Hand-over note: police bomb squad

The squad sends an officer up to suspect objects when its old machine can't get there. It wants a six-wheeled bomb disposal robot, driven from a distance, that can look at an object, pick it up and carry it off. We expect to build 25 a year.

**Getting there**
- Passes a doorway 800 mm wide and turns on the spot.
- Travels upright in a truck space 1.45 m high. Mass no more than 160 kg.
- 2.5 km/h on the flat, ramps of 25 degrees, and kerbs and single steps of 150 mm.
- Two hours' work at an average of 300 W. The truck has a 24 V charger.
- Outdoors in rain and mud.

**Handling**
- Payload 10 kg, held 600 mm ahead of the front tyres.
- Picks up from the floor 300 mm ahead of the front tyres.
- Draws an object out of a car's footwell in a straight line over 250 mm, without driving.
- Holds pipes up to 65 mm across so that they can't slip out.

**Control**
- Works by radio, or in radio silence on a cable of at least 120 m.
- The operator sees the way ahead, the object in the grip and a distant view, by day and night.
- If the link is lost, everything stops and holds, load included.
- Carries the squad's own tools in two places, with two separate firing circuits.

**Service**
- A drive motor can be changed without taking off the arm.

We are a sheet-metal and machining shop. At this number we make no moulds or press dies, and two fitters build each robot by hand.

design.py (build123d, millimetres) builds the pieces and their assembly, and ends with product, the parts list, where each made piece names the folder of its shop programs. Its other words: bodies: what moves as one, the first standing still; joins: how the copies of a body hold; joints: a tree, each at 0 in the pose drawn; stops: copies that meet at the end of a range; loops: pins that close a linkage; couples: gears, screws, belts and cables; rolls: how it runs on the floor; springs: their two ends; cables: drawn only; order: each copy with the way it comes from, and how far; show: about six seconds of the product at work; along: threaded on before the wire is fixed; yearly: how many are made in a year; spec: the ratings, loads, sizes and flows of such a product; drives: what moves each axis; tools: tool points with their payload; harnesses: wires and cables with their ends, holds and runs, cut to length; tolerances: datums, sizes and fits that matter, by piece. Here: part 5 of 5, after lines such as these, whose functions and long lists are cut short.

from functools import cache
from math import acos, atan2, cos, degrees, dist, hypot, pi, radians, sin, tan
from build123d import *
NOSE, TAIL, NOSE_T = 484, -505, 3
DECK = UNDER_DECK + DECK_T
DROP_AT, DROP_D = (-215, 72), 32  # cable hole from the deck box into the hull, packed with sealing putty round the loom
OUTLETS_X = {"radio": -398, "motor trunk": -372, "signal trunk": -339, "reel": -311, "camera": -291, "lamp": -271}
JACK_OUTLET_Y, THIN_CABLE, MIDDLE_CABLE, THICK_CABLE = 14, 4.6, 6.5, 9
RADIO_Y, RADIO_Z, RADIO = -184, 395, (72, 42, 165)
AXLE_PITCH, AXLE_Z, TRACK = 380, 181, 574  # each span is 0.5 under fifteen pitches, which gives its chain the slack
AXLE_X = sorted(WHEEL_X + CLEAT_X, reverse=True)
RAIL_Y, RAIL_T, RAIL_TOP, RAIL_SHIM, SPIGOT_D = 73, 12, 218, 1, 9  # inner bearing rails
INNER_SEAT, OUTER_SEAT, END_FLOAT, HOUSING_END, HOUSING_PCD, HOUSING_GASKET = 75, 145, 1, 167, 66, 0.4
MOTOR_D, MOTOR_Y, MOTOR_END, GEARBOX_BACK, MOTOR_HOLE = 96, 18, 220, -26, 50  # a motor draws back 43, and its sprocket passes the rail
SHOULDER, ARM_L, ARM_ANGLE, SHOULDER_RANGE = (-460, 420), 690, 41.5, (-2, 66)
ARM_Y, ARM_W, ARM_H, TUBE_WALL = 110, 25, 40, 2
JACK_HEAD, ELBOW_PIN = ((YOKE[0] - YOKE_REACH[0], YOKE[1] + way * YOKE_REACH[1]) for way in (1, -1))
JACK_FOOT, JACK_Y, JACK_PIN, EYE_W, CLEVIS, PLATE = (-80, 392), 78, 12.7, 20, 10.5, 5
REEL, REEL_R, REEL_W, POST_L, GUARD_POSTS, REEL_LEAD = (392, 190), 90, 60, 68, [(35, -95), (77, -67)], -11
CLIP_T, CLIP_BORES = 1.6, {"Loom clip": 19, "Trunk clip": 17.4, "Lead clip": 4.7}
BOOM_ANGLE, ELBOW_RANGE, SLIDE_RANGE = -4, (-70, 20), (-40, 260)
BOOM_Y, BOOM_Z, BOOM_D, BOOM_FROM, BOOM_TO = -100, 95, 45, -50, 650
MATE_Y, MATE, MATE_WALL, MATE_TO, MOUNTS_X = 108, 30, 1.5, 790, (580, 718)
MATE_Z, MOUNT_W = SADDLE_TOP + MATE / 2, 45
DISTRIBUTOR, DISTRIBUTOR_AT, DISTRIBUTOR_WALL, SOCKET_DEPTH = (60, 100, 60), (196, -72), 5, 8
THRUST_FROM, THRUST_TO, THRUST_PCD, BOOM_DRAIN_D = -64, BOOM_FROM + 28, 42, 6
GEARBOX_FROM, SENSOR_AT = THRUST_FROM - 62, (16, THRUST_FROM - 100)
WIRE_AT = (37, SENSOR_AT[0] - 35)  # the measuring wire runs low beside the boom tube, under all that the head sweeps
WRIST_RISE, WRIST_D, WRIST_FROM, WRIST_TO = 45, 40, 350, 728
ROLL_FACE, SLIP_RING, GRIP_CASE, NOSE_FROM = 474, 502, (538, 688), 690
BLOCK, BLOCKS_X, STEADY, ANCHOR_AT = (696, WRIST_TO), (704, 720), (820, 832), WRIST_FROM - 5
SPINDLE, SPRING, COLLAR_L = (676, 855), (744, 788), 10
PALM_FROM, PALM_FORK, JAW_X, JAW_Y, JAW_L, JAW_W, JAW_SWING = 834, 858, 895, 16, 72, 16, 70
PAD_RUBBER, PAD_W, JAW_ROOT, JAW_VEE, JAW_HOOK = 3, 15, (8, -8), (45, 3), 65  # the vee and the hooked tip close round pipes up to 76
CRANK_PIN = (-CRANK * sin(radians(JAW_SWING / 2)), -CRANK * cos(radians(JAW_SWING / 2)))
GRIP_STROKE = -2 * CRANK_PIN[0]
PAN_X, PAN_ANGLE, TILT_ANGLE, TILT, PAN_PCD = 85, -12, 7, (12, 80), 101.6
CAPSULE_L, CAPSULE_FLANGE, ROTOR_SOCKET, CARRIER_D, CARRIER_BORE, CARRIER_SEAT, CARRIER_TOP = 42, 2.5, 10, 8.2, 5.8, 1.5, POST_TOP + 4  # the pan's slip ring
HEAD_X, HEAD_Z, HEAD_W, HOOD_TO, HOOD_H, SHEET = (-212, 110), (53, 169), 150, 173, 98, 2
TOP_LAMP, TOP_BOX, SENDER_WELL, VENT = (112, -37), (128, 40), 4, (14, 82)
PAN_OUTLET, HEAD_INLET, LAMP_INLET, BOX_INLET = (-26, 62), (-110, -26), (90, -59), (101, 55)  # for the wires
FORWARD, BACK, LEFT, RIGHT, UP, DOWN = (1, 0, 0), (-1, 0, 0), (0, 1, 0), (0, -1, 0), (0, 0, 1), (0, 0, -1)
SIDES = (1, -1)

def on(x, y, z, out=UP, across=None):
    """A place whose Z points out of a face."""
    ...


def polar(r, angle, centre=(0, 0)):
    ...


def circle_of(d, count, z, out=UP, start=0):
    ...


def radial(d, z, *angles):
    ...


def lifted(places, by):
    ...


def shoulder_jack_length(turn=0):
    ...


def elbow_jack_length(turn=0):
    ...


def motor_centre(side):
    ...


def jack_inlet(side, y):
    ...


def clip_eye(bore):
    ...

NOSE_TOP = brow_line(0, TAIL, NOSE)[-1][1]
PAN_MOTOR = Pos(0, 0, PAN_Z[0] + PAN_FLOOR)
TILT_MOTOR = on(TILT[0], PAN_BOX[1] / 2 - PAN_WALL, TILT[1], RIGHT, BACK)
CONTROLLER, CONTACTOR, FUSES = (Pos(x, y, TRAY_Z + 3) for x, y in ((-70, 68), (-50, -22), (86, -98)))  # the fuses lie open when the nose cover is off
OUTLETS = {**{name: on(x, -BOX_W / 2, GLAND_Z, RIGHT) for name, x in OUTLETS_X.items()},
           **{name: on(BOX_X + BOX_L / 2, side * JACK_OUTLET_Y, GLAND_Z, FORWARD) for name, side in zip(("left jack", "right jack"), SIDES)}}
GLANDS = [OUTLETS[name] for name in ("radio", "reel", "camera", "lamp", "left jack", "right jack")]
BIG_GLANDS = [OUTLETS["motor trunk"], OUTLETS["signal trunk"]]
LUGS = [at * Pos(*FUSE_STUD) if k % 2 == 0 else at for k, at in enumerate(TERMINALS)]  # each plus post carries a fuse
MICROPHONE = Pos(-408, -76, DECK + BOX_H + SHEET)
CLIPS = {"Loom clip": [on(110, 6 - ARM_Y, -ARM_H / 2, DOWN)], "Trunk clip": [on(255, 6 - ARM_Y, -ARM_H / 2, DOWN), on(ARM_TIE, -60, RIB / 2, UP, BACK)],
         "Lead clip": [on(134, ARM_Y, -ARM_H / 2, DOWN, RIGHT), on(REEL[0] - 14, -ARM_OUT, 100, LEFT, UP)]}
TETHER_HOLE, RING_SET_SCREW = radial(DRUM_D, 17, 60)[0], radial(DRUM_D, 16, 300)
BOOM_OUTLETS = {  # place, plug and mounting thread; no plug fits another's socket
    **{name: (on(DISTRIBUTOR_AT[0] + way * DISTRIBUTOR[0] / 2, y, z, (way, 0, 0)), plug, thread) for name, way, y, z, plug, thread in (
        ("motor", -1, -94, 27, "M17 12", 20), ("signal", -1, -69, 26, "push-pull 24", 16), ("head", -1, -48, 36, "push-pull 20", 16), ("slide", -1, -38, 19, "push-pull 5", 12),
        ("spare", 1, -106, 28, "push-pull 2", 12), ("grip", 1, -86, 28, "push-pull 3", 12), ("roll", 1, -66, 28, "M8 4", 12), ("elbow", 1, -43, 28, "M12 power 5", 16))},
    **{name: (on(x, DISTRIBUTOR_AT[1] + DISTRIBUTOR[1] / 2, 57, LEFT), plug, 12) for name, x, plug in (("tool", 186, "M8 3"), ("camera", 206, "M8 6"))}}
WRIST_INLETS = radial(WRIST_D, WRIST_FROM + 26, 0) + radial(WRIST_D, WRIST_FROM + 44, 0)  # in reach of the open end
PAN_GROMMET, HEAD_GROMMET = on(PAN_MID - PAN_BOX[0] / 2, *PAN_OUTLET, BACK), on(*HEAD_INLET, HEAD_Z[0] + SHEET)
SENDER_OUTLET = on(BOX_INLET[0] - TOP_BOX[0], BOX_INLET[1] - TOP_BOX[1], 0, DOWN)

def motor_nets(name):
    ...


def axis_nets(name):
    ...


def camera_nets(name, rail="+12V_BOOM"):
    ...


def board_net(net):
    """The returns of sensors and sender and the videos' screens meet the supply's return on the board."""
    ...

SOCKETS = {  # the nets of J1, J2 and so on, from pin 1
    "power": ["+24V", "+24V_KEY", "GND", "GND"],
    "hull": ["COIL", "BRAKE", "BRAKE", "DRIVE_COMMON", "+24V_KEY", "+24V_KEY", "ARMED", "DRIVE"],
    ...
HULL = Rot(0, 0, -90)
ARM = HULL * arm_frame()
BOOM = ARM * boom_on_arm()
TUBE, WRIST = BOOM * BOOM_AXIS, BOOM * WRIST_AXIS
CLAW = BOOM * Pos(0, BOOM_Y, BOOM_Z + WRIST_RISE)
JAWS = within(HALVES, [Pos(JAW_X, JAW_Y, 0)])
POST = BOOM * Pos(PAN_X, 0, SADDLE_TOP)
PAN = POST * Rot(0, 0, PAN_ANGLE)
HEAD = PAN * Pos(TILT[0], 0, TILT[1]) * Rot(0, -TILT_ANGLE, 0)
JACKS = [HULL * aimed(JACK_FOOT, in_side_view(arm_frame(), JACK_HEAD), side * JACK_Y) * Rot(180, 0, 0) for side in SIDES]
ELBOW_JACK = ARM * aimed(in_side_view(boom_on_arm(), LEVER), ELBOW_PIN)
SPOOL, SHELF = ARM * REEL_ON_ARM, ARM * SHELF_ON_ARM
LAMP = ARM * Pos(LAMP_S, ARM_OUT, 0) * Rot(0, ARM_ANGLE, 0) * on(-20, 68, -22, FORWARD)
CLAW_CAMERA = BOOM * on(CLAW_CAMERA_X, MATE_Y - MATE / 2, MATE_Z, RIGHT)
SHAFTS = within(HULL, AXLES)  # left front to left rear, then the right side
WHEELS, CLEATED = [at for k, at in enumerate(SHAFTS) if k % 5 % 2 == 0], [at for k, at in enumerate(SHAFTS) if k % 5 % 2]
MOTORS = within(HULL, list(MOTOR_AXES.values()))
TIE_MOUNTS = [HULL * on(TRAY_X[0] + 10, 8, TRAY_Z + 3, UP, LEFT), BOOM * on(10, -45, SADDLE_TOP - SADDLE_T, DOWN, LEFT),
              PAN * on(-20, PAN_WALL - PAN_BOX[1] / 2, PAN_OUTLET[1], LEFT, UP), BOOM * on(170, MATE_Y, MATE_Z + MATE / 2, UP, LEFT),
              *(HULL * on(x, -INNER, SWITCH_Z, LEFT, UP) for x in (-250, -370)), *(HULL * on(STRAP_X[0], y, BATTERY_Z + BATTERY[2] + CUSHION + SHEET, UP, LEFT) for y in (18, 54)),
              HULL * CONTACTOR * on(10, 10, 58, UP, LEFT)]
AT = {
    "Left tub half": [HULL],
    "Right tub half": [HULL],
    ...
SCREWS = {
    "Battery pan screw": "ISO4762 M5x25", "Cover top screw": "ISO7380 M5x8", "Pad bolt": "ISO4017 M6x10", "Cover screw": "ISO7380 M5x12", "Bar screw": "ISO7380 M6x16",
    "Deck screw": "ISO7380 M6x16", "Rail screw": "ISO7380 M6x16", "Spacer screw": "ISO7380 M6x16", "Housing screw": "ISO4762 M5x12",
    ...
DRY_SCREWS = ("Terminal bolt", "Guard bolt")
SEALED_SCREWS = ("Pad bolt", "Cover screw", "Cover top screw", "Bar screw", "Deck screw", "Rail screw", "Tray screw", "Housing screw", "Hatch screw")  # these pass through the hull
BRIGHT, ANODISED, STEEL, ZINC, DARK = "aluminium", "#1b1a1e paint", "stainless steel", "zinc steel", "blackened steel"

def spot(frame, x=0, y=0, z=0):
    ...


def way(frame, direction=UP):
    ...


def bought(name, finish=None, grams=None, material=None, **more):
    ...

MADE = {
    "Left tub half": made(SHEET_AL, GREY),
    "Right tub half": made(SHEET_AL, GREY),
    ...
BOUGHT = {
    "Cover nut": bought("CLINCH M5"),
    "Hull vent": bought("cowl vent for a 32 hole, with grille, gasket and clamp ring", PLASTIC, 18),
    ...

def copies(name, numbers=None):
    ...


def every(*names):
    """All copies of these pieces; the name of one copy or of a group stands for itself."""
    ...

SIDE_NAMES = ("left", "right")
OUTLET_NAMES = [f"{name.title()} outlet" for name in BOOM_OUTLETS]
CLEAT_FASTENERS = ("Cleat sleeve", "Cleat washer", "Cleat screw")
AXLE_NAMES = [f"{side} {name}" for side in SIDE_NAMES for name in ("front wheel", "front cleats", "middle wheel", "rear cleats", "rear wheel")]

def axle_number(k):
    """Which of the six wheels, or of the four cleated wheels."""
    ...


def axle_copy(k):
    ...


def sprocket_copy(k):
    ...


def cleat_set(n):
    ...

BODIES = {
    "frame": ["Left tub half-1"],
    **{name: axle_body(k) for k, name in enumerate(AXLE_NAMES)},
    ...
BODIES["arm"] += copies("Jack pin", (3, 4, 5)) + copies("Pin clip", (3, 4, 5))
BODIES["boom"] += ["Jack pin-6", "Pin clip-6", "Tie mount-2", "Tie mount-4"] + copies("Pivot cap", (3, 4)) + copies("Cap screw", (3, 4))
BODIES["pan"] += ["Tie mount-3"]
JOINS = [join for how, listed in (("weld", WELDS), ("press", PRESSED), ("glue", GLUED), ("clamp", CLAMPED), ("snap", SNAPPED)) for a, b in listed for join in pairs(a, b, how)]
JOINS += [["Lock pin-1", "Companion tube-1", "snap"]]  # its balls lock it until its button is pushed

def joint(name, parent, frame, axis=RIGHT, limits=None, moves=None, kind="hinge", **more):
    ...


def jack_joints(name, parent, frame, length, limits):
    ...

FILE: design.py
JOINTS = [
    *(joint(name, "frame", HULL * Pos(AXLE_X[k % 5], SIDES[k // 5] * OUTER_SEAT, AXLE_Z), LEFT) for k, name in enumerate(AXLE_NAMES)),
    *(joint(f"{name} motor", "frame", at * Pos(0, 0, RAIL_Y), (0, 0, side)) for name, side, at in zip(SIDE_NAMES, SIDES, MOTORS)),
    joint("shoulder", "frame", ARM, limits=SHOULDER_RANGE, moves="arm"),
    # With the arm down, the guard rail is in the way below -53. The controller reads both potentiometers, and stops the elbow at -50 until the shoulder has risen 30.
    joint("elbow", "arm", BOOM, limits=ELBOW_RANGE, moves="boom", after={"shoulder": 30}),
    *(part for side, jack in zip(SIDE_NAMES, JACKS) for part in jack_joints(f"{side} jack", "frame", jack, shoulder_jack_length, SHOULDER_RANGE)),
    *jack_joints("elbow jack", "boom", ELBOW_JACK, elbow_jack_length, ELBOW_RANGE),
    joint("reel", "arm", SPOOL, UP, holds_by=["Drag washer-1", "Reel drum-1"]),
    joint("extension", "boom", TUBE * Pos(0, 0, BOOM_TO), UP, SLIDE_RANGE, "slide", "slide"),
    joint("lead screw", "boom", TUBE * Pos(0, 0, THRUST_FROM), UP),
    joint("claw roll", "slide", WRIST * Pos(0, 0, NOSE_FROM), UP, moves="wrist"),
    joint("grip", "wrist", WRIST * Pos(0, 0, SPRING[1]), UP, (0, GRIP_STROKE), "rod", "slide"),
    *(joint(f"{side} jaw", "wrist", jaw, UP, (0, JAW_SWING)) for side, jaw in zip(SIDE_NAMES, JAWS)),
    *(joint(f"{side} link", "rod", link, UP) for side, link in zip(SIDE_NAMES, AT["Jaw link"])),
    joint("pan", "boom", PAN, UP, (-175 - PAN_ANGLE, 175 - PAN_ANGLE)),
    # The drive's whole range. At every pan angle and extension the head is free from 33 degrees below the boom to 15 above it. Beyond that it may meet
    # the wrist, the draw-wire sensor, the slide motor or the boom, so the controller narrows the range by pan angle and extension
    joint("tilt", "pan", HEAD, limits=(-90 - TILT_ANGLE, 30 - TILT_ANGLE), moves="head"),
]
LOOPS = [*({"between": [f"{name} jack rod", "arm"], "at": spot(ARM, x, y, z), "axis": way(ARM, RIGHT)}
           for name, y, (x, z) in (("left", JACK_Y, JACK_HEAD), ("right", -JACK_Y, JACK_HEAD), ("elbow", 0, ELBOW_PIN))),
         *({"between": [f"{side} link", f"{side} jaw"], "at": spot(jaw, *CRANK_PIN, 6), "axis": way(jaw)} for side, jaw in zip(SIDE_NAMES, JAWS))]
COUPLES = [*({"follows": AXLE_NAMES[k], "drive": AXLE_NAMES[k + 1], "between": [sprocket_copy(k), sprocket_copy(k + 1)], "belt": f"Link chain-{k + 1 - k // 5}"} for k in (3, 2, 1, 0, 8, 7, 6, 5)),
           *({"follows": f"{side} motor", "drive": f"{side} rear wheel", "between": [f"Motor sprocket-{n}", f"Large sprocket-{n}"], "belt": f"{side.title()} motor chain-1"} for n, side in enumerate(SIDE_NAMES, 1)),
           {"follows": "lead screw", "drive": "extension", "ratio": -360 / 3, "between": ["Lead screw-1", "Lead nut-1"], "unit": True}]
# The wheel motors have spring brakes, and the jacks and the roll have load brakes; the other drives hold by a self-locking screw or worm
DRIVES = [*({"joint": f"{side} rear wheel", "by": [f"{side.title()} drive motor-1", f"{side.title()} drive shaft-1"], "rated": 72, "peak": 135, "speed": 280, "brake": True} for side in SIDE_NAMES),
          {"joint": "shoulder", "by": ["Shoulder jack-1", "Shoulder jack rod-1"], "rated": 500, "peak": 600, "speed": 4, "brake": True},
          {"joint": "elbow", "by": ["Elbow jack-1", "Elbow jack rod-1"], "rated": 240, "peak": 265, "speed": 6, "brake": True},  # on its shortest lever of 61
          {"joint": "extension", "by": ["Slide motor-1", "Slide motor output-1"], "rated": 600, "peak": 900, "speed": 20, "brake": True},
          {"joint": "claw roll", "by": ["Roll motor-1", "Roll shaft-1"], "rated": 8, "peak": 12, "speed": 48, "brake": True},
          {"joint": "grip", "by": ["Grip actuator-1", "Grip ram-1"], "rated": 2100, "peak": 2400, "speed": 4, "brake": True},
          {"joint": "pan", "by": ["Pan motor output-1", "Pan motor-1"], "rated": 4.5, "peak": 7, "speed": 28, "brake": True},
          {"joint": "tilt", "by": ["Tilt motor-1", "Tilt motor output-1"], "rated": 8, "peak": 12, "speed": 8, "brake": True}]


# ---------------------------------------------------------------- order of assembly
def put(names, frame=None, side=UP, travel=60):
    step = {"put": every(*([names] if isinstance(names, str) else names))}
    return step if frame is None else {**step, "from": way(frame, side), "travel": travel}


def led(name, frame, *moves):
    return {"put": every(name), "path": [way(frame, move) for move in moves]}


def each(name, numbers=None, side=UP, travel=None):
    """Copies that come along their own axes, as screws do; those that come the same way share a step."""
    steps, travel = {}, travel or (int(SCREWS[name].rpartition("x")[2]) + 2 if name in SCREWS else 30)
    for copy in copies(name, numbers):
        direction = way(AT[name][int(copy.rpartition("-")[2]) - 1], side)
        steps.setdefault(tuple(round(v, 3) for v in direction), {"put": [], "from": direction, "travel": travel})["put"].append(copy)
    return list(steps.values())


def group(name, *steps):
    return {"group": name, "steps": list(steps)}


def bearing(name, n, frame, side, travel=40):
    return put([f"{name} bearing outer-{n}", f"{name} bearing inner-{n}"], frame, side, travel)


def stub_axle(k, at):
    return [group(f"axle {k + 1}", put(f"Axle housing-{k + 1}"), bearing("Wall", k + 1, at, UP), put(f"Housing circlip-{k + 1}", at, UP, 20), put(f"Axle seal-{k + 1}", at),
                  put(axle_copy(k), at, UP, 110), put([f"Axle circlip-{k + 1}", f"Housing gasket-{k + 1}"], at, DOWN, 80),
                  put([f"Sprocket key-{k + 1}", axle_copy(k).replace("axle", "key")], at, FORWARD, 10)),
            put(f"@axle {k + 1}", at, UP, 90), *each("Housing screw", range(3 * k + 1, 3 * k + 4)), put(sprocket_copy(k), at, DOWN, 70)]


def side_drive(n):
    """One side's rail gets its bearings, motor and tensioners on the bench, and slides onto the axles; the housings are tightened before it."""
    name, side, at = SIDE_NAMES[n].title(), SIDES[n], SHAFTS[5 * n]
    two, three, four, five = (range(count * n + 1, count * (n + 1) + 1) for count in (2, 3, 4, 5))
    inner = [k + 4 for k in two]
    shim_ways = [(0, 0, 300)], [(0, 0, 300)], [(80, 0, 0), (0, 0, -60)]  # the rear shim comes through the hatch
    return [
        *({"put": [chain], "in_place": "wound"} for chain in copies("Link chain", four)),
        group(f"{name} rail", put(f"{name} inner rail"), *(bearing("Rail", number, at, UP) for number in five),
              *each("Tensioner bolt", four, travel=35), *each("Tensioner", four), *each("Rail spacer", two), *each("Spacer washer", inner), *each("Spacer screw", inner),
              put([f"{name} drive motor", f"{name} drive shaft"], at, DOWN), *each("Drive motor washer", four), *each("Drive motor screw", four),
              put(f"Motor sprocket-{n + 1}", at), *each("Sprocket screw", [n + 13])),
        led(f"@{name} rail", HULL, (0, -side * 24, 0), (0, 0, 300)), *each("Spacer washer", two), *each("Spacer screw", two),
        *(led(shim, HULL, (0, -side * 16, 0), *moves) for shim, moves in zip(copies("Rail shim", three), shim_ways)), *each("Rail screw", three),
        {"put": [f"{name} motor chain-1"], "in_place": "wound"}]


def pinned(*numbers):
    return [step for n in numbers for step in (*each("Jack pin", [n], travel=42), *each("Pin clip", [n], BACK, 16))]


HULL_ORDER = [
    put("Left tub half"), put("Right tub half", HULL, RIGHT), put("Nose plate", HULL, FORWARD), put("Tail plate", HULL, BACK),
    *(step for k, at in enumerate(SHAFTS) for step in stub_axle(k, at)), *each("Large sprocket", side=DOWN, travel=50), *each("Sprocket screw", range(1, 13), travel=12),
    *side_drive(1), *side_drive(0), put("Battery pan", HULL, UP, 280), put("Battery spacer", HULL), *each("Battery pan screw"), *each("Hull vent"), *each("Drain valve"), *each("Port plug"),
    *each("Chain port plug"), put("Hatch gasket", HULL, DOWN), put("Belly hatch", HULL, DOWN), *each("Hatch screw"),
    put("Nose pad", HULL, BACK, 10), *each("Pad bolt"), put(["Stop button", "Key switch", "Arming switch", "Charge socket"], HULL, BACK),
    put("Guard hoop", HULL, BACK, 20), *each("Guard bolt", (5, 6)), *each("Fairlead"), *each("Guard bolt", (7, 8)), *each("Guard nut", (5, 6, 7, 8), travel=8), put("Guard coupler", HULL, FORWARD),
    put(["Left guard rail", "Right guard rail"], HULL, FORWARD), *each("Guard bolt", (1, 2, 3, 4)), *each("Guard nut", (1, 2, 3, 4), travel=10), *each("Coupler screw"), *each("Rail plug"),
    put("Battery", HULL, UP, 280), put("Battery cushion", HULL), put("Battery strap", HULL, UP, 150), *each("Strap screw"), *each("Terminal fuse"), *each("Terminal bolt"), *each("Tie mount", (5, 6, 7, 8)),
    group("tray", put("Power tray"), *each("Tray nut"), *each("Unit nut"), put(["Drive controller", "Contactor", "Fuse block", "Negative bus", "Tie mount-1"], HULL),
          *each("Unit screw"), *each("Tie mount", [9])),
    put("@tray", HULL, UP, 120), *each("Tray screw"), *each("Terminal cap"),
    put("Cross bar", HULL), *each("Bar screw"), put("Rim gasket", HULL, UP, 8), put("Nose gasket", HULL, UP, 8),
    group("deck", put("Deck"), put(["Jack lug", "Shoulder lug"], HULL), group("seam", put("Seam bar"), put(["Seam gasket", "Seam washer"], HULL)), put("@seam", HULL, DOWN), *each("Deck screw", (9, 10))),
    put("@deck", HULL), *each("Deck screw", range(1, 9)), put("Deck gasket", HULL, UP, 8),
    group("box", put("Deck box"), put("Board standoff", HULL, DOWN), *each("Lid nut"), *each("Small gland"), *each("Cable gland"), *each("Box breather"),
          *each("Gland nut", side=DOWN, travel=8), *each("Trunk gland"), *each("Trunk gland nut", side=DOWN, travel=8)),
    put("@box", HULL), *each("Box screw"), put("Box grommet", HULL),
    *(step for n, jack in enumerate(JACKS, 1) for step in (
        put([f"Shoulder jack-{n}", f"Shoulder jack rod-{n}"], jack, FORWARD), *pinned(n),
        *(put(copy, jack, FORWARD, 500) for copy in (f"{SIDE_NAMES[n - 1].title()} jack boot-1", f"Boot liner-{n}", f"Boot clamp-{n}")))),
    led("Control board", HULL, (0, 0, 110), (0, 260, 0)), *each("Board screw"),
    group("cover", put("Nose cover"), put("Cover cheek", HULL, DOWN), *each("Cover nut"), *each("Cover top screw")),
    {**led("@cover", HULL, (-20, 0, 20), (0, 0, 200)), "turn": {"at": spot(HULL, NOSE + NOSE_T, 0, NOSE_TOP + 4), "axis": way(HULL, LEFT), "angle": 7}}, *each("Cover screw"),
    group("lid", put("Box lid"), put("Lid gasket", HULL, DOWN), put("Microphone", HULL), put("Microphone nut", HULL, DOWN, 10)), put("@lid", HULL), *each("Lid screw"),
    *(step for n, at in enumerate(CLEATED, 1) for step in (
        group(f"cleats {n}", put(f"Cleat hub-{n}"), put(f"Cleat wheel-{n}", at), *(step for name in CLEAT_FASTENERS for step in each(name, cleat_set(n)))),
        put(f"@cleats {n}", at))),
    *each("Hub washer", (2, 4, 7, 9)), *each("Hub nut", (2, 4, 7, 9)),
    *(step for n, at in enumerate(WHEELS, 1) for step in (
        group(f"wheel {n}", put(f"Rim-{n}"), led(f"Valve-{n}", AT["Valve"][n - 1], (-10, 0, 0), (0, 0, 60)), put(f"Tyre-{n}", at, UP, 140)), put(f"@wheel {n}", at, UP, 120))),
    *each("Hub washer", (1, 3, 5, 6, 8, 10)), *each("Hub nut", (1, 3, 5, 6, 8, 10)),
]
ARM_ORDER = [
    group("arm", put("Left arm rail"), put("Arm tie", ARM, RIGHT), put("Right arm rail", ARM, RIGHT), *each("Pivot boss", travel=35), put("Arm web", ARM),
          group("yoke", put("Yoke beam"), put(["Yoke lug", "Elbow lug"], ARM, BACK)), put("Left horn", ARM, LEFT), put("@yoke", ARM), put("Reel horn", ARM, RIGHT), put("Reel stay", ARM),
          *each("Pivot bush"), put("Reel post", SPOOL), *each("Post screw", (1, 2, 3)),
          group("reel", put("Reel drum"), put(["Reel slip ring body", "Reel slip ring core"], SPOOL, DOWN), *each("Ring set screw", travel=20), put("Tether clamp", SPOOL, DOWN),
                put("Reel flange-1", SPOOL, DOWN), put("Reel flange-2", SPOOL), *each("Drum screw"), {"put": ["Tether-1"], "in_place": "wound"}),
          put("@reel", SPOOL, UP, 80), put("Drag washer", SPOOL), put(["Reel washer", "Reel guard"], SPOOL, UP, 80), *each("Post screw", (4, 5, 6)),
          put("Reel crank", SPOOL), *each("Crank screw"), *each("Crank knob"),
          put(["Work lamp", "Lamp reflector"], ARM, LEFT), put("Line reel", ARM, RIGHT, 20), *each("Arm bolt", travel=40), put("Drive camera", SHELF, UP, 20), *each("Drive camera screw"),
          *(step for name in (*CLIPS, "Clip screw", "Horn clip screw") for step in each(name, travel=10))),
    put("@arm", HULL, UP, 300), put("Shoulder shaft", HULL, LEFT, 280), *each("Pivot cap", (1, 2)), *each("Cap screw", (1, 2)), *pinned(3, 4),
    put("Radio", HULL, UP, 100), *each("Radio screw"), *each("Aerial"),
]
# The thread of the pull rod is set in thread lock, as are the hub, thrust and pan nuts.
WRIST_ORDER = [
    put("Roll spindle"), put("Spring collar", WRIST, DOWN, 160), put("Grip spring", WRIST, DOWN, 150), put("Spring seat", WRIST, DOWN, 110),
    group("steady", put("Steady"), bearing("Roll", 2, WRIST, UP)), put("@steady", WRIST), put("Palm shim", WRIST), put("Palm", WRIST), *each("Palm screw"),
    group("nose", put("Wrist nose"), bearing("Roll", 1, WRIST, DOWN), put("Wrist seal", WRIST)), put("@nose", WRIST, DOWN, 90),
    group("jaws", put("Pull rod"), put("Rod pin", CLAW), *each("Jaw link", [1]),
          *(group(f"jaw {n}", put(f"Jaw-{n}"), put(f"Crank pin-{n}", jaw), put(f"Jaw pad-{n}", jaw, RIGHT)) for n, jaw in enumerate(JAWS, 1)),
          put("@jaw 1", JAWS[0], DOWN, 20), put("@jaw 2", JAWS[1], LEFT), *each("Jaw link", [2])),
    put("@jaws", WRIST, UP, 280), *each("Jaw pivot"), *each("Collar pin"), put(["Grip actuator", "Grip ram"], WRIST, DOWN), *each("Actuator screw"), *each("Wrist set screw"),
    group("coupling", put("Roll coupling"), put(["Wrist slip ring core", "Wrist slip ring body"], WRIST)), put("@coupling", WRIST, DOWN), *each("Coupling pin"),
    group("roll motor", put(["Roll motor", "Roll shaft"]), put("Roll mount", WRIST), *each("Roll motor screw")), put("@roll motor", WRIST, DOWN), *each("Roll pin"),
    # The fine leads of slip ring and motor lie back along the motor as the tube goes on, and are then drawn out through the inlets.
    put("Wrist tube", WRIST, DOWN, 380), *each("Lead bush"), put("Wrist cap", WRIST, DOWN), *each("Wrist tube screw"), *each("Slip ring screw"),
    put("Wire anchor", WRIST, DOWN), *each("Anchor screw"),
]
BOOM_ORDER = [
    put("Saddle"), put("Saddle rib", BOOM, DOWN), put("Elbow lever", BOOM, DOWN), put(["Boom tube", "Companion tube"], BOOM), put("Tool holder", BOOM, RIGHT), *each("Stop boss"),
    group("slide", put("Slide tube"), put("Slide plug", TUBE, UP, 220), put("Slide piston", TUBE, DOWN), *each("Piston screw"), put(["Lead screw", "Lead nut"], TUBE, DOWN, 310), *each("Lead nut screw"),
          group("thrust block", put("Thrust block"), put("Thrust seal", TUBE)), put("@thrust block", TUBE, DOWN, 80),
          bearing("Thrust", 2, TUBE, DOWN, 50), bearing("Thrust", 1, TUBE, DOWN), put("Thrust nut", TUBE, DOWN)),
    put("@slide", TUBE, DOWN, 950), *each("Thrust screw"), group("guide", put("Slide guide"), put("Slide wiper", TUBE)), put("@guide", TUBE, UP, 310),
    *each("Guide screw"), *each("Stop screw"),
    put(["Slide motor", "Slide motor output"], TUBE, DOWN), *each("Slide motor screw"), put("Draw wire sensor", TUBE, DOWN), *each("Sensor screw"),
    put("Tool sleeve", TUBE), *each("Sleeve screw"), put("Tool mount", BOOM), *each("Mount screw"), put("Accessory socket", BOOM), *each("Socket screw"), *each("Lock pin", travel=40),
    put(["Claw camera", "Claw camera bezel", "Claw camera glass"], BOOM), *each("Claw camera screw", travel=45),
    group("distributor", put("Distributor"), *(step for name in OUTLET_NAMES for step in each(name))), put("@distributor", BOOM, DOWN),
    put(["Distributor lid", "Spare plug", "Tie mount-2"], BOOM, DOWN), *each("Distributor screw"),
    group("wrist", *WRIST_ORDER), put("Wrist block", BOOM), put("@wrist", BOOM), *each("Wrist screw"), *each("Steady screw", travel=40),
    put("Tie mount-4", BOOM),
]
HEAD_ORDER = [
    put("Pan post"),
    group("pan floor", put("Pan floor"), bearing("Pan", 1, PAN, UP), bearing("Pan", 2, PAN, UP), put(["Pan motor", "Pan motor output"], PAN), *each("Pan motor screw", (1, 2, 3))),
    put("@pan floor", PAN), put("Pan nut", PAN), put("Wire carrier", PAN, UP, 70), *each("Pan motor screw", [4]),
    put(["Pan slip ring body", "Pan slip ring rotor"], PAN, DOWN), *each("Capsule screw"),
    group("tilt drive", put("Pan housing"), put(["Tilt motor", "Tilt motor output"], PAN), *each("Tilt motor screw"),
          group("tilt shaft", put("Tilt shaft"), *each("Tilt key")), put("@tilt shaft", PAN, RIGHT, 110),
          bearing("Tilt", 1, PAN, LEFT), bearing("Tilt", 2, PAN, RIGHT), *each("Pan grommet"), put("Tie mount-3", PAN, DOWN, 70)),
    put("@tilt drive", PAN, UP, 90), *each("Pan floor screw"), put("Pan lid", PAN), *each("Pan lid screw"),
    *each("Tilt shim", (1, 2)), *each("Tilt shim", [3]), *each("Tilt wave washer"),
    *(step for n, at in enumerate(AT["Tilt bracket"], 1) for step in (
        group(f"bracket {n}", put(f"Tilt bracket-{n}"), *each("Tilt hub", [n]), *each("Bracket nut", (2 * n - 1, 2 * n))), put(f"@bracket {n}", at, LEFT))),
    *each("Tilt pin"),
    group("head", put("Head tray"), *each("Hood nut"), {"put": every("Corner seal"), "in_place": "poured"}, *each("Head grommet", [1]), *each("Lens grommet"),
          put("Camera riser", HEAD, UP, 130), put("Zoom camera", HEAD, UP, 100), led("Sighting camera", HEAD, (-52, 0, 0), (0, 0, 100)),
          *each("Camera screw"), put(["Window bezel", "Window glass"], HEAD, FORWARD), put("Head vent", HEAD, FORWARD)),
    put("@head", HEAD), *each("Bracket screw"),
    group("hood", put("Head hood"), put("Hood gasket", HEAD, DOWN, 110), *each("Head grommet", [2, 3]), group("lamp", put("Lamp housing"), *each("Lamp insert"), *each("Head lamp")),
          put("@lamp", HEAD), put("Video sender", HEAD), *each("Top screw")),
    put("@hood", HEAD, UP, 110), *each("Hood screw"),
]
ORDER = [*HULL_ORDER, *ARM_ORDER,
         group("boom", *BOOM_ORDER), put("@boom", BOOM, UP, 120), put("Elbow shaft", BOOM, LEFT, 270), *each("Pivot cap", (3, 4)), *each("Cap screw", (3, 4)),
         group("camera head", *HEAD_ORDER), put("@camera head", BOOM), *each("Pan bolt"), put(["Elbow jack", "Elbow jack rod"], ELBOW_JACK, UP, 40), *pinned(5, 6)]

# Two 12.8 V 40 Ah lithium iron phosphate batteries in series, each with a 100 A fuse on its plus post, feed the fuse block. A 24 V 5 A charger plugs in at the tail, behind a fuse of its own.
#   Return: battery minus goes to the negative bus, and controller, board and charging socket each have their own leads from there.
#     The serial line's common has 100 ohm in it on the board, so that it carries no load current.
#   Drive, 24 V 70 A: first pole of the contactor, drive controller, both wheel motors (24 A each, 45 at the controller's limit). The board commands it by a serial line.
#   Axes, 24 V 20 A: second pole of the contactor, then eight current-limited bridges on the board, 19.6 A with all at their rating. The shoulder jacks have their own
#     cables; the others go by the motor trunk and the distributor on the boom.
#   Key, 24 V 5 A: key switch, then the converters, and on low-side switches the brakes, the work lamp and the contactor's coil.
#     One contact of the stop button lies in series with that coil and the arming switch, and one with the brakes: it cuts every motor and the firing, and the brakes fall in.
#   Firing, two channels: arming switch, resettable fuse, master relay, then a relay for each channel, which at rest parts both its leads from the robot and shorts them.
#     A timer holds all three relays off for two minutes after arming. The master has a decoder of its own, and drops out by itself within 0.4 s.
#   12 V 2 A for the boom: three cameras, video sender and head lamp, 1.55 A. 12 V 1 A for the hull: radio, drive camera and microphone, 0.62 A.
#     Radio and video sender each have a switch on the board that is off at rest; they stay off whenever the robot is started on its tether.
#   5 V 1 A: logic and the six position sensors, which have a return of their own. Each camera's video runs in a 75 ohm coaxial core as far as the distributor,
# and in a twisted pair through the pan's slip ring. The tether has a balanced pair each for data; its console floats.
COLOURS = ("white", "brown", "green", "yellow", "grey", "pink", "blue", "red", "black", "violet", "grey-pink", "red-blue", "white-green", "brown-green", "white-yellow",
           "yellow-brown", "white-grey", "grey-brown", "white-pink", "pink-brown", "white-blue", "brown-blue", "white-red", "brown-red")
AMPS = {"LEFT": 4, "RIGHT": 4, "ELBOW": 5, "SLIDE": 2.5, "GRIP": 2.1, "ROLL": 1.2, "PAN": 0.5, "TILT": 0.3}
UNIT_AMPS = {"claw": 0.3, "zoom": 0.35, "sight": 0.15, "sender": 0.33, "lamp": 0.42}  # on the boom's 12 V
BOOM_AMPS = round(sum(UNIT_AMPS.values()) - UNIT_AMPS["sender"], 2)
HEAD_AMPS = round(BOOM_AMPS - UNIT_AMPS["claw"], 2)
COAX, TWISTED_PAIR = {"kind": "75 ohm micro coax", "d": 0.8}, {"kind": "2x0.09 PTFE twisted pair", "d": 1.5}


def end(copy, by, frame, at=(0, 0, 0), out=UP, row=None, **more):
    return {"on": copy, "by": by, "at": spot(frame, *at), "out": way(frame, out), **({"row": way(frame, row)} if row else {}), **more}


def on_board(name, **more):
    return {"board": "Control board-1", "ref": f"J{list(SOCKETS).index(name) + 1}", **more}


def gland(name):
    """The board's plug of that name, which goes on after threading, and the gland in front of it."""
    place = OUTLETS[name]
    copy = next(copy for copy, other in zip(every("Small gland", "Cable gland", "Trunk gland"), GLANDS + BIG_GLANDS) if other is place)
    return on_board(name, out=way(HULL * place), fitted_in_place=True, keyed="its gland lets it reach this socket only"), {"by": copy, "at": spot(HULL * place, z=8), "along": way(HULL * place)}


def tie(copy, frame, at, along=FORWARD):
    return {"tie": copy, **fork(frame, at, along)}


def mount(n, across):
    return tie(f"Tie mount-{n}", TIE_MOUNTS[n - 1], (0, 0, 4.7 + across / 2), LEFT)


def clip(name, n=1):
    return {"by": f"{name}-{n}", **fork(AT[name][n - 1] * clip_eye(CLIP_BORES[name]), (0, 0, 0), FORWARD)}


def later(step, **items):
    return {name: {**item, "after": step} for name, item in items.items()}


def fork(frame, at, along):
    return {"at": spot(frame, *at), "along": way(frame, along)}


def over(frame, *points):
    return [spot(frame, *point) for point in points]


def cable(kind, d, start, to, nets, first_pin=1, amps=0.2, supply=0.3, board=False):
    """A cable's cores in the order of its nets; the supply pair is 0.5 mm2 where it carries more than 1 A."""
    cores = []
    for k, net in enumerate(nets):
        feeds = net in ("+12V", "+12V_BOOM", "+12V_RADIO", "GND")
        if net:
            cores.append([f"GND>{net}" if board and board_net(net) != net else net, str(first_pin + k), str(k + 1), COLOURS[k] + " 0.5 mm2" * (feeds and supply > 1),
                          supply if feeds else amps_of(net, amps)])
    return {"kind": kind, "d": d, "from": start, "to": to, "cores": cores}


def amps_of(net, signal=0.05):
    return UNIT_AMPS["lamp"] if net == "HEAD_LAMP" else UNIT_AMPS["sender"] if "SENDER" in net else AMPS.get(net[:-2], signal)


def chained(units, size, supply, video=TWISTED_PAIR):
    """Joins like nets from unit to unit, or from their splice, by single wires, and each video with its return by a cable."""
    reached, single, coaxial = {}, [], {}
    for unit, nets in units.items():
        for pin, net in enumerate(nets, 1):
            if net in reached:
                (start, first), amps = reached[net], supply if net in ("+12V_BOOM", "GND") else amps_of(net)
                if net.endswith(("_VIDEO", "_SCREEN")):
                    line = coaxial.setdefault(net.split("_")[0], {**video, "from": start, "to": unit, "cores": []})
                    line["cores"].append([net, str(first), str(pin), COLOURS[len(line["cores"])], amps])
                else:
                    single.append([net, f"{start}.{first}", f"{unit}.{pin}", f"{size if amps > 1 else 'AWG28'} PTFE {COLOURS[list(reached).index(net) % len(COLOURS)]}", amps])
            if net not in reached or not reached[net][0].endswith("splice"):
                reached[net] = unit, pin
    return {"wires": single, "cables": list(coaxial.values())}


def wires(start, to, nets, sizes, amps):
    return [[net, f"{start}.{pin}", f"{to}.{pin}", size, amps] for pin, (net, size) in enumerate(zip(nets, sizes), 1)]


def lead(name, after, start, to, run, holds=None, cover=None, **conductors):
    """A harness with two ends, a and b."""
    via = ["a", *run, "b"]
    return {"name": name, "after": after, "ends": {"a": start, "b": to}, "holds": holds or {}, "runs": [{"via": via, "cover": cover} if cover else via], **conductors}


def battery_end(n, out):
    return end(f"Terminal bolt-{n}", "ring M6", HULL * LUGS[n - 1], out=out, row=UP)


def clamp_end(unit, at, out, row=LEFT, pitch=10):
    return end(f"{unit}-1", "ferrule", AT[unit][0], at, out, row, pitch=pitch)


def motor_end(side, at, out):
    x, z = motor_centre(side)
    return end(f"{SIDE_NAMES[side < 0].title()} drive motor-1", "lead", HULL * Pos(x, side * MOTOR_Y, z), at, out, LEFT if side > 0 else FORWARD, pitch=7)


def outlet(name, **more):
    place, plug, _ = BOOM_OUTLETS[name]
    return end(f"{name.title()} outlet-1", plug, BOOM * place, (0, 0, 3), **more)


def solder_cups(name):
    """The back of an outlet, with up to twelve cups on its outer circle and the rest on an inner one."""
    (place, _, thread), count = BOOM_OUTLETS[name], len(OUTLET_NETS[name])
    cups = circle_of(0.7 * thread, min(count, 12), -SOCKET_DEPTH) + circle_of(0.4 * thread, max(count - 12, 0), -SOCKET_DEPTH)
    return end(f"{name.title()} outlet-1", "solder", BOOM * place, (0, 0, -SOCKET_DEPTH), DOWN, pins={str(n): spot(BOOM * place * cup) for n, cup in enumerate(cups, 1)})


def inline(unit, out, mates, **more):
    """One half of the plug pair that joins a unit on the hood to the head's loom."""
    return {"by": f"JST SM {len(HEAD_UNITS[unit])}", "body": "head", "at": spot(HEAD, *HOOD_PLUGS[unit]), "out": way(HEAD, out), "row": way(HEAD, LEFT), "mates": mates, "fitted_in_place": True, **more}


MAIN, RETURN, MOTOR_PAIR = ["16 mm2 red silicone"], ["16 mm2 black silicone"], ["10 mm2 red silicone", "10 mm2 black silicone"]
WHEEL_AMPS, BATTERY_AMPS = 24, 70
POWER = [
    lead("Battery plus", "@tray", battery_end(1, BACK), clamp_end("Fuse block", (-45, 14, 22), BACK), [140], wires=wires("a", "b", ["BATTERY"], MAIN, BATTERY_AMPS)),
    lead("Battery link", "@tray", battery_end(2, FORWARD), battery_end(3, BACK), [76, "mount", 125], {"mount": mount(7, 8.2)}, "sleeve", wires=wires("a", "b", ["MIDDLE"], MAIN, BATTERY_AMPS)),
    lead("Battery minus", "@tray", battery_end(4, BACK), clamp_end("Negative bus", (4, -13, 22), RIGHT, FORWARD), [122, "mount", 108], {"mount": mount(8, 8.2)}, "sleeve",
         wires=wires("a", "b", ["GND"], RETURN, BATTERY_AMPS)),
    lead("Drive return", "@tray", clamp_end("Negative bus", (24, 13, 20), LEFT, FORWARD), clamp_end("Drive controller", (45, 20, 20), FORWARD), [50],
         wires=wires("a", "b", ["GND"], RETURN, 2 * WHEEL_AMPS)),
    lead("Drive feed", "@tray", clamp_end("Fuse block", (-45, -14, 22), BACK), clamp_end("Contactor", (0, -25, 24), RIGHT, FORWARD), [120],
         wires=wires("a", "b", ["DRIVE_FEED"], MAIN, 2 * WHEEL_AMPS)),
    lead("Drive supply", "@tray", clamp_end("Contactor", (28, 0, 24), FORWARD), clamp_end("Drive controller", (45, -20, 20), FORWARD), [125, *over(HULL, (22, 13, 271))],
         wires=wires("a", "b", ["DRIVE_SUPPLY"], MAIN, 2 * WHEEL_AMPS)),
    lead("Left motor", "@tray", clamp_end("Drive controller", (-45, 24, 20), BACK), motor_end(1, (MOTOR_END, 24, -10), FORWARD), [145],
         wires=wires("a", "b", motor_nets("LEFT_WHEELS"), MOTOR_PAIR, WHEEL_AMPS)),
    lead("Right motor", "@tray", clamp_end("Drive controller", (-45, -20, 20), BACK), motor_end(-1, (95, 0, MOTOR_D / 2), UP), [130, *over(HULL, (-168, 30, 252))],
         wires=wires("a", "b", motor_nets("RIGHT_WHEELS"), MOTOR_PAIR, WHEEL_AMPS)),
]
HULL_LOOM = {
    "name": "Hull loom", "after": "@tray",
    "ends": {"power": on_board("power", after="Board screw-1", out=way(HULL, FORWARD)), "hull": on_board("hull", after="Board screw-1"),
             "fuses": clamp_end("Fuse block", (-32, 10, 36), UP, FORWARD), "controller": clamp_end("Drive controller", (-26, -44, 20), RIGHT, FORWARD, 5),
             "bus": clamp_end("Negative bus", (-14, 0, 32), UP, FORWARD),
             "pole": clamp_end("Contactor", (-28, 10, 30), BACK), "coil": end("Contactor-1", "spade 4.8", HULL * CONTACTOR, (-28, 10, 48), BACK, LEFT, pitch=12),
             "left brake": motor_end(1, (MOTOR_END, -10, 22), FORWARD), "right brake": motor_end(-1, (68, 0, MOTOR_D / 2), UP),
             **{name: end(f"{name.capitalize()}-1", "ferrule", AT[name.capitalize()][0], (0, 0, -depth), DOWN, FORWARD, pitch=pitch)
                for name, depth, pitch in (("stop button", 45, 5), ("key switch", 45, 9), ("arming switch", 45, 9), ("charge socket", 35, 9))}},
    "holds": {"top": fork(HULL, (*DROP_AT, DECK + 6), UP), "middle": fork(HULL, (-190, 20, 285), UP), "tray": mount(1, 11), "contactor": mount(9, 8),
              "wall": mount(5, 8), "tail": mount(6, 8)},
    "runs": [["power", 36, "top"], ["hull", 40, "top"], ["top", 110, "middle", 65, "tray"], ["tray", 135, *over(HULL, (-112, 6, 285), (-85, -4, 316)), "contactor"],
             ["contactor", 145, "fuses"], ["contactor", 135, "bus"],
             ["tray", 58, "controller"], ["tray", 70, "pole"], ["tray", 75, "coil"], ["middle", 60, "left brake"], ["middle", 100, "right brake"],
             {"via": ["middle", 190, *over(HULL, (-195, -50, 268)), "wall", 122, "tail"], "cover": "ties"}, ["tail", 100, "stop button"], ["tail", 125, "key switch"],
             ["tail", 135, "arming switch"], ["tail", 120, "charge socket"]],
    "wires": [["AXES_FEED", "fuses.1", "pole.1", "AWG12 red silicone", 19.6], ["+24V", "pole.2", "power.1", "AWG12 red silicone", 19.6],
              ["KEY_FEED", "fuses.2", "key switch.1", "AWG18 orange", 4], ["+24V_KEY", "key switch.2", "power.2", "AWG16 orange", 4],
              ["GND", "bus.1", "power.3", "AWG14 black silicone", 12], ["GND", "bus.2", "power.4", "AWG14 black silicone", 12],
              ["DRIVE", "hull.8", "controller.1", "AWG22 white", 0.01], ["DRIVE_COMMON", "hull.4", "controller.2", "AWG22 black", 0.01],
              ["+24V_KEY", "hull.5", "stop button.1", "AWG20 yellow", 0.3], ["RUN", "stop button.2", "coil.1", "AWG20 yellow", 0.3], ["COIL", "coil.2", "hull.1", "AWG20 blue", 0.3],
              ["RUN", "stop button.2", "arming switch.1", "AWG20 yellow", 0.05], ["ARMED", "arming switch.2", "hull.7", "AWG20 pink", 0.05],
              ["CHARGE", "fuses.3", "charge socket.1", "AWG18 brown", 5], ["GND", "bus.3", "charge socket.2", "AWG18 black", 5],
              ["+24V_KEY", "hull.6", "stop button.3", "AWG20 orange", 0.8],
              *(wire for k, side in enumerate(SIDE_NAMES) for wire in (["BRAKE_FEED", "stop button.4", f"{side} brake.1", "AWG20 grey", 0.4], ["BRAKE", f"hull.{2 + k}", f"{side} brake.2", "AWG20 violet", 0.4]))],
}
DECK_LEADS = [
    *(lead(f"{name.capitalize()} lead", "Board screw-1", gland(name)[0], end(f"Shoulder jack-{n}", "lead", JACKS[n - 1] * jack_inlet(side, 20)),
           [71, "gland", 170, *over(HULL, (-105, side * 10, 388), (-76, side * 22, 420))], {"gland": gland(name)[1]}, cables=[cable("5x0.5 robot cable", MIDDLE_CABLE, "a", "b", SOCKETS[name], board=True)])
      for n, side, name in ((1, 1, "left jack"), (2, -1, "right jack"))),
    lead("Radio lead", "Board screw-1", gland("radio")[0], end("Radio-1", "M8 5", HULL, (TAIL + 22, RADIO_Y, RADIO_Z), DOWN, after="Radio screw-1", exit=way(HULL, FORWARD)),
         [75, "gland", 120], {"gland": gland("radio")[1]}, cables=[cable("5x0.14 screened cable", THIN_CABLE, "a", "b", SOCKETS["radio"], board=True)]),
    lead("Microphone lead", "Board screw-1", on_board("microphone"), end("Microphone-1", "lead", HULL * MICROPHONE, (0, 0, -8), DOWN, FORWARD, pitch=1.5),
         [175, *over(HULL, (-380, 10, 402), (-370, -30, 400), (-395, -65, 396))], wires=wires("a", "b", SOCKETS["microphone"], ["AWG26 red", "AWG26 black", "AWG26 white"], 0.02)),
]

UP_THE_ARM = {"motor trunk": (72, 270), "signal trunk": (72, 255), "reel": (75, 275), "camera": (75, 275), "lamp": (85, 310)}  # free lengths in the box and round the shoulder
ARM_LOOM = {
    "name": "Arm loom", "after": "Board screw-1",
    "ends": {**{name: gland(name)[0] for name in UP_THE_ARM},
             **later("Pin clip-6", motors=outlet("motor"), signals=outlet("signal"), eye=end("Drive camera-1", "M8 4", SHELF, out=DOWN),
                     rings=end("Reel slip ring core-1", "M8 6", SPOOL, (REEL_LEAD, 0, -12.5), DOWN), bulb=end("Work lamp-1", "Superseal 2", LAMP, out=DOWN))},
    "holds": {**{f"{name} gland": gland(name)[1] for name in UP_THE_ARM},
              **later("Pin clip-6", foot=clip("Loom clip"), rail=clip("Trunk clip"), middle=tie("Right arm rail-1", ARM, (390, -ARM_Y, -ARM_H / 2 - 8)),
                      top=clip("Trunk clip", 2), across=clip("Lead clip"), horn=clip("Lead clip", 2))},
    "runs": [*([name, inside, f"{name} gland", outside, *over(HULL, (OUTLETS_X[name] - 30, -180, 415), (-395, -138, 445)), "foot"] for name, (inside, outside) in UP_THE_ARM.items()),
             ["foot", 146, "rail", 137, "middle", 260, *over(ARM, (490, -84, -18)), "top", 215, "motors"], ["top", 238, "signals"],
             ["middle", 180, *over(ARM, (430, -88, -5), (410, -100, 45)), "horn", 160, *over(ARM, (385, -75, 170)), "rings"],
             ["foot", 180, *over(ARM, (135, -85, -45), (145, -30, -75)), "eye"],
             ["foot", 250, *over(ARM, (134, -75, -24)), "across", 115, *over(ARM, (122, 165, 5)), "bulb"]],
    "cables": [cable("12x0.5 robot cable", THICK_CABLE, "motor trunk", "motors", SOCKETS["motor trunk"], board=True),
               cable("24x0.14 screened hybrid robot cable", THICK_CABLE, "signal trunk", "signals", SOCKETS["signal trunk"], supply=BOOM_AMPS, board=True),  # four coaxial cores; the firing pairs are twisted
               cable("6x0.14 screened robot cable", THIN_CABLE, "reel", "rings", SOCKETS["reel"]),  # three twisted pairs
               cable("4x0.14 screened hybrid robot cable", THIN_CABLE, "camera", "eye", SOCKETS["camera"], board=True),
               cable("2x0.5 robot cable", THIN_CABLE, "lamp", "bulb", SOCKETS["lamp"], amps=1.5)],
}
# The slip ring's leads come out through the drum, where the tether is soldered to them; its first turns are then clamped to the drum, and the rest is wound on.
TETHER_TAIL = lead("Tether tail", "Reel slip ring body-1", end("Reel slip ring body-1", "lead", SPOOL * TETHER_HOLE, (0, 0, -16), UP, FORWARD, pitch=1),
                   end("Tether-1", "solder", SPOOL * TETHER_HOLE, (0, 0, 0), DOWN, FORWARD, pitch=1), [17],
                   wires=wires("a", "b", SOCKETS["reel"], [f"AWG30 PTFE {colour}" for colour in COLOURS], 0.05))
HEAD_UNITS = {"pan": axis_nets("PAN"), "tilt": axis_nets("TILT"), "zoom": [*camera_nets("ZOOM"), "ZOOM"], "sight": camera_nets("SIGHT"),
              "sender": ["+12V_SENDER", "SENDER_GND", *camera_nets("SENT")[2:]], "lamp": ["+12V_BOOM", "HEAD_LAMP"]}
HOOD_PLUGS = {"sender": (-20, 45, 150), "lamp": (-20, -62, 150)}
OUTLET_NETS = {"motor": SOCKETS["motor trunk"], "signal": SOCKETS["signal trunk"], "head": list(dict.fromkeys(net for nets in HEAD_UNITS.values() for net in nets)),
               "slide": axis_nets("SLIDE"), "elbow": axis_nets("ELBOW"), "roll": motor_nets("ROLL"), "grip": motor_nets("GRIP"), "camera": camera_nets("CLAW"),
               "tool": motor_nets("FIRE1"), "spare": motor_nets("FIRE2")}
BOOM_LEADS = [
    {"name": "Distributor wires", "after": "Camera outlet-1", "ends": {name: solder_cups(name) for name in OUTLET_NETS},
     "holds": {name: fork(BOOM, (DISTRIBUTOR_AT[0], DISTRIBUTOR_AT[1] + side * 10, 44), LEFT) for name, side in zip(SIDE_NAMES, SIDES)},
     "runs": [["left", 21, "right"], *([name, length, "right"] for name, length in (("motor", 33), ("spare", 40), ("grip", 29))),
              *([name, length, "left"] for name, length in (("signal", 31), ("head", 29), ("slide", 50), ("roll", 29), ("elbow", 37), ("camera", 38), ("tool", 38)))],
     **chained(OUTLET_NETS, "AWG22", BOOM_AMPS, COAX)},
    lead("Elbow jack lead", "Pin clip-6", outlet("elbow"), end("Elbow jack-1", "lead", ELBOW_JACK, (52, -20, 6), RIGHT), [310, *over(BOOM, (300, -64, -30), (230, -85, -85), (165, -70, -60))],
         cables=[cable("5x0.5 robot cable, grey", MIDDLE_CABLE, "a", "b", axis_nets("ELBOW"))]),
    {"name": "Slide loom", "after": "Distributor screw-1",
     "ends": {"a": outlet("slide"), "motor": end("Slide motor-1", "lead", TUBE * on(55, 12, THRUST_FROM - 22, FORWARD) * radial(42, 0, 150)[0]),
              "sensor": end("Draw wire sensor-1", "lead", TUBE, (57, *SENSOR_AT), FORWARD)},
     "holds": {"saddle": mount(2, 8.2)},
     "runs": [["a", 135, "saddle", 100, "motor"], ["saddle", 225, *over(BOOM, (-90, -25, 64), (-155, -12, 95)), "sensor"]],
     "cables": [cable("3x0.14 cable, grey", 3.6, "a", "sensor", axis_nets("SLIDE")[:3]), cable("2x0.5 cable, grey", THIN_CABLE, "a", "motor", motor_nets("SLIDE"), 4)]},
    # The bare pairs of roll motor and slip ring are drawn out through their bushes and sleeved; the plugs go on last.
    *({"name": f"{name.title()} lead", "after": "Steady screw-1", "ends": {"a": outlet(name, fitted_in_place=True), "b": end(unit, "lead", WRIST * root, row=FORWARD, pitch=1.1)},
       "holds": {"boom": tie("Boom tube-1", TUBE, (*polar(BOOM_D / 2 + 1.6, angle), x), UP), "bush": {"by": f"Lead bush-{n}", **fork(WRIST * inlet, (0, 0, 2), UP)}},
       "runs": [{"via": ["a", 78, "boom", loop, *over(BOOM, (x + 30, -75, -10), (inlet.position.Z - 40, -45, -45), (inlet.position.Z, -35, 105)), "bush"], "cover": "white sleeve"},
                {"via": ["bush", *inside, "b"], "dressed": True}],
       "wires": wires("a", "b", OUTLET_NETS[name], ["AWG24 PTFE red", "AWG24 PTFE black"], AMPS[name.upper()])}
      for n, inlet, (name, unit, root, x, angle, loop, inside) in zip((1, 2), WRIST_INLETS, (
          ("roll", "Roll motor-1", lifted(WRIST_INLETS, -7)[0], 308, -50, 450, [9]),
          ("grip", "Wrist slip ring body-1", on(0, 16.7, SLIP_RING, DOWN), 320, -85, 480,
           [128, *over(WRIST, (15.5, 0, WRIST_FROM + 44), (11, 11, WRIST_FROM + 47), (0, 16.7, WRIST_FROM + 58), (0, 17, ROLL_FACE))])))),
    lead("Grip wires", "Coupling pin-1", end("Wrist slip ring core-1", "lead", WRIST, (12, 0, SLIP_RING + 20), UP, LEFT, pitch=2.5),
         end("Grip actuator-1", "solder", WRIST, (12, 0, GRIP_CASE[0]), DOWN, LEFT, pitch=2.5), [16], wires=wires("a", "b", motor_nets("GRIP"), ["AWG24 red", "AWG24 black"], AMPS["GRIP"])),
    lead("Claw camera lead", "Distributor screw-1", outlet("camera"), end("Claw camera-1", "lead", CLAW_CAMERA, (-58, 0, 28), BACK), [205, *over(BOOM, (215, 45, 42), (245, 62, 36), (300, 65, 62))],
         cables=[cable("4x0.14 screened hybrid cable", 4, "a", "b", OUTLET_NETS["camera"], supply=UNIT_AMPS["claw"])]),
    lead("Accessory wires", "Distributor screw-1", outlet("tool"), end("Accessory socket-1", "lead", AT["Accessory socket"][0], (-15, 0, 12), BACK, LEFT, pitch=8),
         [220, *over(BOOM, (180, 40, 75), (135, 72, 100), (110, 92, 112)), "rear", 175, "middle", 170, "front", 75],
         {"rear": mount(4, 3.8), **{name: tie("Companion tube-1", BOOM, (x, MATE_Y, MATE_Z + MATE / 2 + 2.2)) for name, x in (("middle", 335), ("front", 500))}},
         "twisted", wires=wires("a", "b", OUTLET_NETS["tool"], ["0.5 mm2 white silicone"] * 2, 0.2)),
    lead("Spare lead", "Distributor screw-1", outlet("spare"), end("Spare plug-1", "mould", AT["Spare plug"][0], (0, 0, 4)), [220, *over(BOOM, (305, -90, -10), (273, -70, -68))],
         cables=[cable("2x0.25 cable, grey", 3.6, "a", "b", OUTLET_NETS["spare"])]),
]
HEAD_LEAD = lead("Head lead", "Pan bolt-1", outlet("head"), end("Pan slip ring body-1", "lead", POST, (0, 0, -CAPSULE_L), DOWN, FORWARD, pitch=0.2),
                 [115, *over(BOOM, (105, -44, 15), (90, -18, 0))], cover="braid", **chained({"a": OUTLET_NETS["head"], "b": OUTLET_NETS["head"]}, "AWG26", HEAD_AMPS))
HEAD_SPLICES = {"sensor splice": ["+5V", "SENSE_GND"], "supply splice": ["+12V_BOOM", "GND"]}  # soldered and sleeved, so that each crimp holds one wire
HEAD_LOOM = {
    "name": "Head loom", "after": "@tilt drive",
    "ends": {"a": end("Pan slip ring rotor-1", "lead", PAN, (0, 0, -ROTOR_SOCKET), UP, FORWARD, pitch=0.2),
             "sensor splice": {"by": "splice", "body": "pan", **fork(PAN, (2, -28, 60), FORWARD)},
             "supply splice": {"by": "splice", "body": "head", **fork(HEAD, (*HEAD_INLET, HEAD_Z[0] + 30), UP)},
             "pan": end("Pan motor-1", "JST GH 5", PAN * PAN_MOTOR, (34, -13, 32), RIGHT, UP, fitted_in_place=True, keyed="by length"),
             "tilt": end("Tilt motor-1", "JST GH 5", PAN * TILT_MOTOR, (34, 0, 52), UP, FORWARD, fitted_in_place=True, keyed="by length"),
             **{unit: end(f"{piece}-1", f"JST XH {len(HEAD_UNITS[unit])}", AT[piece][0], at, BACK, LEFT, fitted_in_place=True)
                for unit, piece, at in (("zoom", "Zoom camera", (-65, 0, 20)), ("sight", "Sighting camera", (-32, 0, 20)))},
             **{unit: inline(unit, BACK, f"{unit.title()} pigtail.b", after="@hood") for unit in HOOD_PLUGS}},
    "holds": {**later("Tie mount-3", housing=mount(3, 4.4)), "grommet": {"by": "Head grommet-1", "at": spot(HEAD * HEAD_GROMMET, z=-1), "along": way(HEAD)}},
    "runs": [{"via": ["a", 114, *over(PAN, (0, 0, CARRIER_TOP), (0, -6, 68), (-2, -20, 66)), "housing"], "dressed": True},
             ["housing", 34, "sensor splice", 39, "pan"], ["housing", 39, *over(PAN, (-33, -29, 72)), "tilt"],
             {"via": ["housing", 215, *over(PAN * PAN_GROMMET, (0, 0, 5)), *over(PAN, (-110, -40, 45), (-135, -40, 85)), "grommet"], "cover": "sleeve"},
             ["grommet", 30, "supply splice", 80, "zoom"], {"via": ["grommet", 205, *over(HEAD, (-70, 35, 100)), "sight"], "cover": "ties"},
             ["grommet", 165, "sender"], ["grommet", 150, "lamp"]],
    **chained({"a": OUTLET_NETS["head"], **HEAD_SPLICES, **HEAD_UNITS}, "AWG26", HEAD_AMPS),
}
PIGTAILS = [lead(f"{unit.title()} pigtail", "Top screw-1", end(f"{piece}-1", "lead", AT[piece][0], at, DOWN, LEFT, pitch=1), inline(unit, FORWARD, f"Head loom.{unit}"), run,
                 **chained({"a": HEAD_UNITS[unit], "b": HEAD_UNITS[unit]}, "AWG26", UNIT_AMPS[unit]))
            for unit, piece, at, run in (("sender", "Video sender", spot(SENDER_OUTLET, z=-SENDER_WELL), [130, *over(HEAD, (*BOX_INLET, HEAD_Z[1] - 7))]),
                                         ("lamp", "Head lamp", (0, 0, -22), [185, *over(HEAD, (*LAMP_INLET, HEAD_Z[1] + 8), (*LAMP_INLET, HEAD_Z[1] - 6))]))]
HARNESSES = [*POWER, HULL_LOOM, *DECK_LEADS, ARM_LOOM, TETHER_TAIL, *BOOM_LEADS, HEAD_LEAD, HEAD_LOOM, *PIGTAILS]

product = {
    "name": "Six-wheeled bomb disposal robot",
    "yearly": 25,
    "pieces": {**{name: {"folder": name.lower().replace(" ", "_"), **piece} for name, piece in MADE.items()}, **BOUGHT,
               **{name: bought(size + " with thread lock" * (name not in DRY_SCREWS) + ", with an O-ring under its head" * (name in SEALED_SCREWS)) for name, size in SCREWS.items()}},
    "bodies": BODIES,
    "joins": JOINS,
    "joints": JOINTS,
    "loops": LOOPS,
    "couples": COUPLES,
    "stops": [{"joint": "extension", "at": SLIDE_RANGE[0], "between": ["Wrist block-1", "Slide guide-1"]},
              {"joint": "extension", "at": SLIDE_RANGE[1], "between": ["Slide piston-1", "Stop screw-1"]}],
    "springs": [{"copy": "Grip spring-1", "from": ["wrist", spot(WRIST, z=SPRING[0])], "to": ["rod", spot(WRIST, z=SPRING[1])]}],
    "cables": [{"d": 0.8, "finish": STEEL, "through": [["boom", spot(TUBE, *WIRE_AT, SENSOR_AT[1]), way(TUBE)], ["slide", spot(TUBE, *WIRE_AT, ANCHOR_AT), way(TUBE)]]}],
    "drives": DRIVES,
    "tools": [{"on": "Jaw pad-1", "at": spot(CLAW, JAW_X + (JAW_VEE[0] + JAW_HOOK) / 2), "payload_kg": 10}],
    "rolls": {"along": way(HULL, FORWARD), "wheels": [[name, f"Tyre-{axle_number(k)}"] for k, name in enumerate(AXLE_NAMES) if "wheel" in name], "driven_by": "left rear wheel"},
    "tolerances": {"together": [["Tilt hub", "Tilt shaft"]]},
    "harnesses": HARNESSES,
    "order": ORDER,
    "show": [{"move": {"left rear wheel": 150, "right rear wheel": 150, "pan": 35}, "seconds": 1.3},
             {"move": {"elbow": -42, "extension": 240, "grip": 16, "pan": -PAN_ANGLE, "tilt": -15}, "seconds": 1.5},
             {"move": {"grip": 4}, "seconds": 0.6},
             {"move": {"shoulder": 38, "elbow": -30, "extension": 40, "claw roll": 180}, "seconds": 1.6},
             {"move": {"left rear wheel": 0, "right rear wheel": 0, "pan": -60}, "seconds": 1.3}],
    "spec": {"grams": 133000, "volts": 24, "watts": 300, "run_hours": 2, "use": "outdoor"},
}
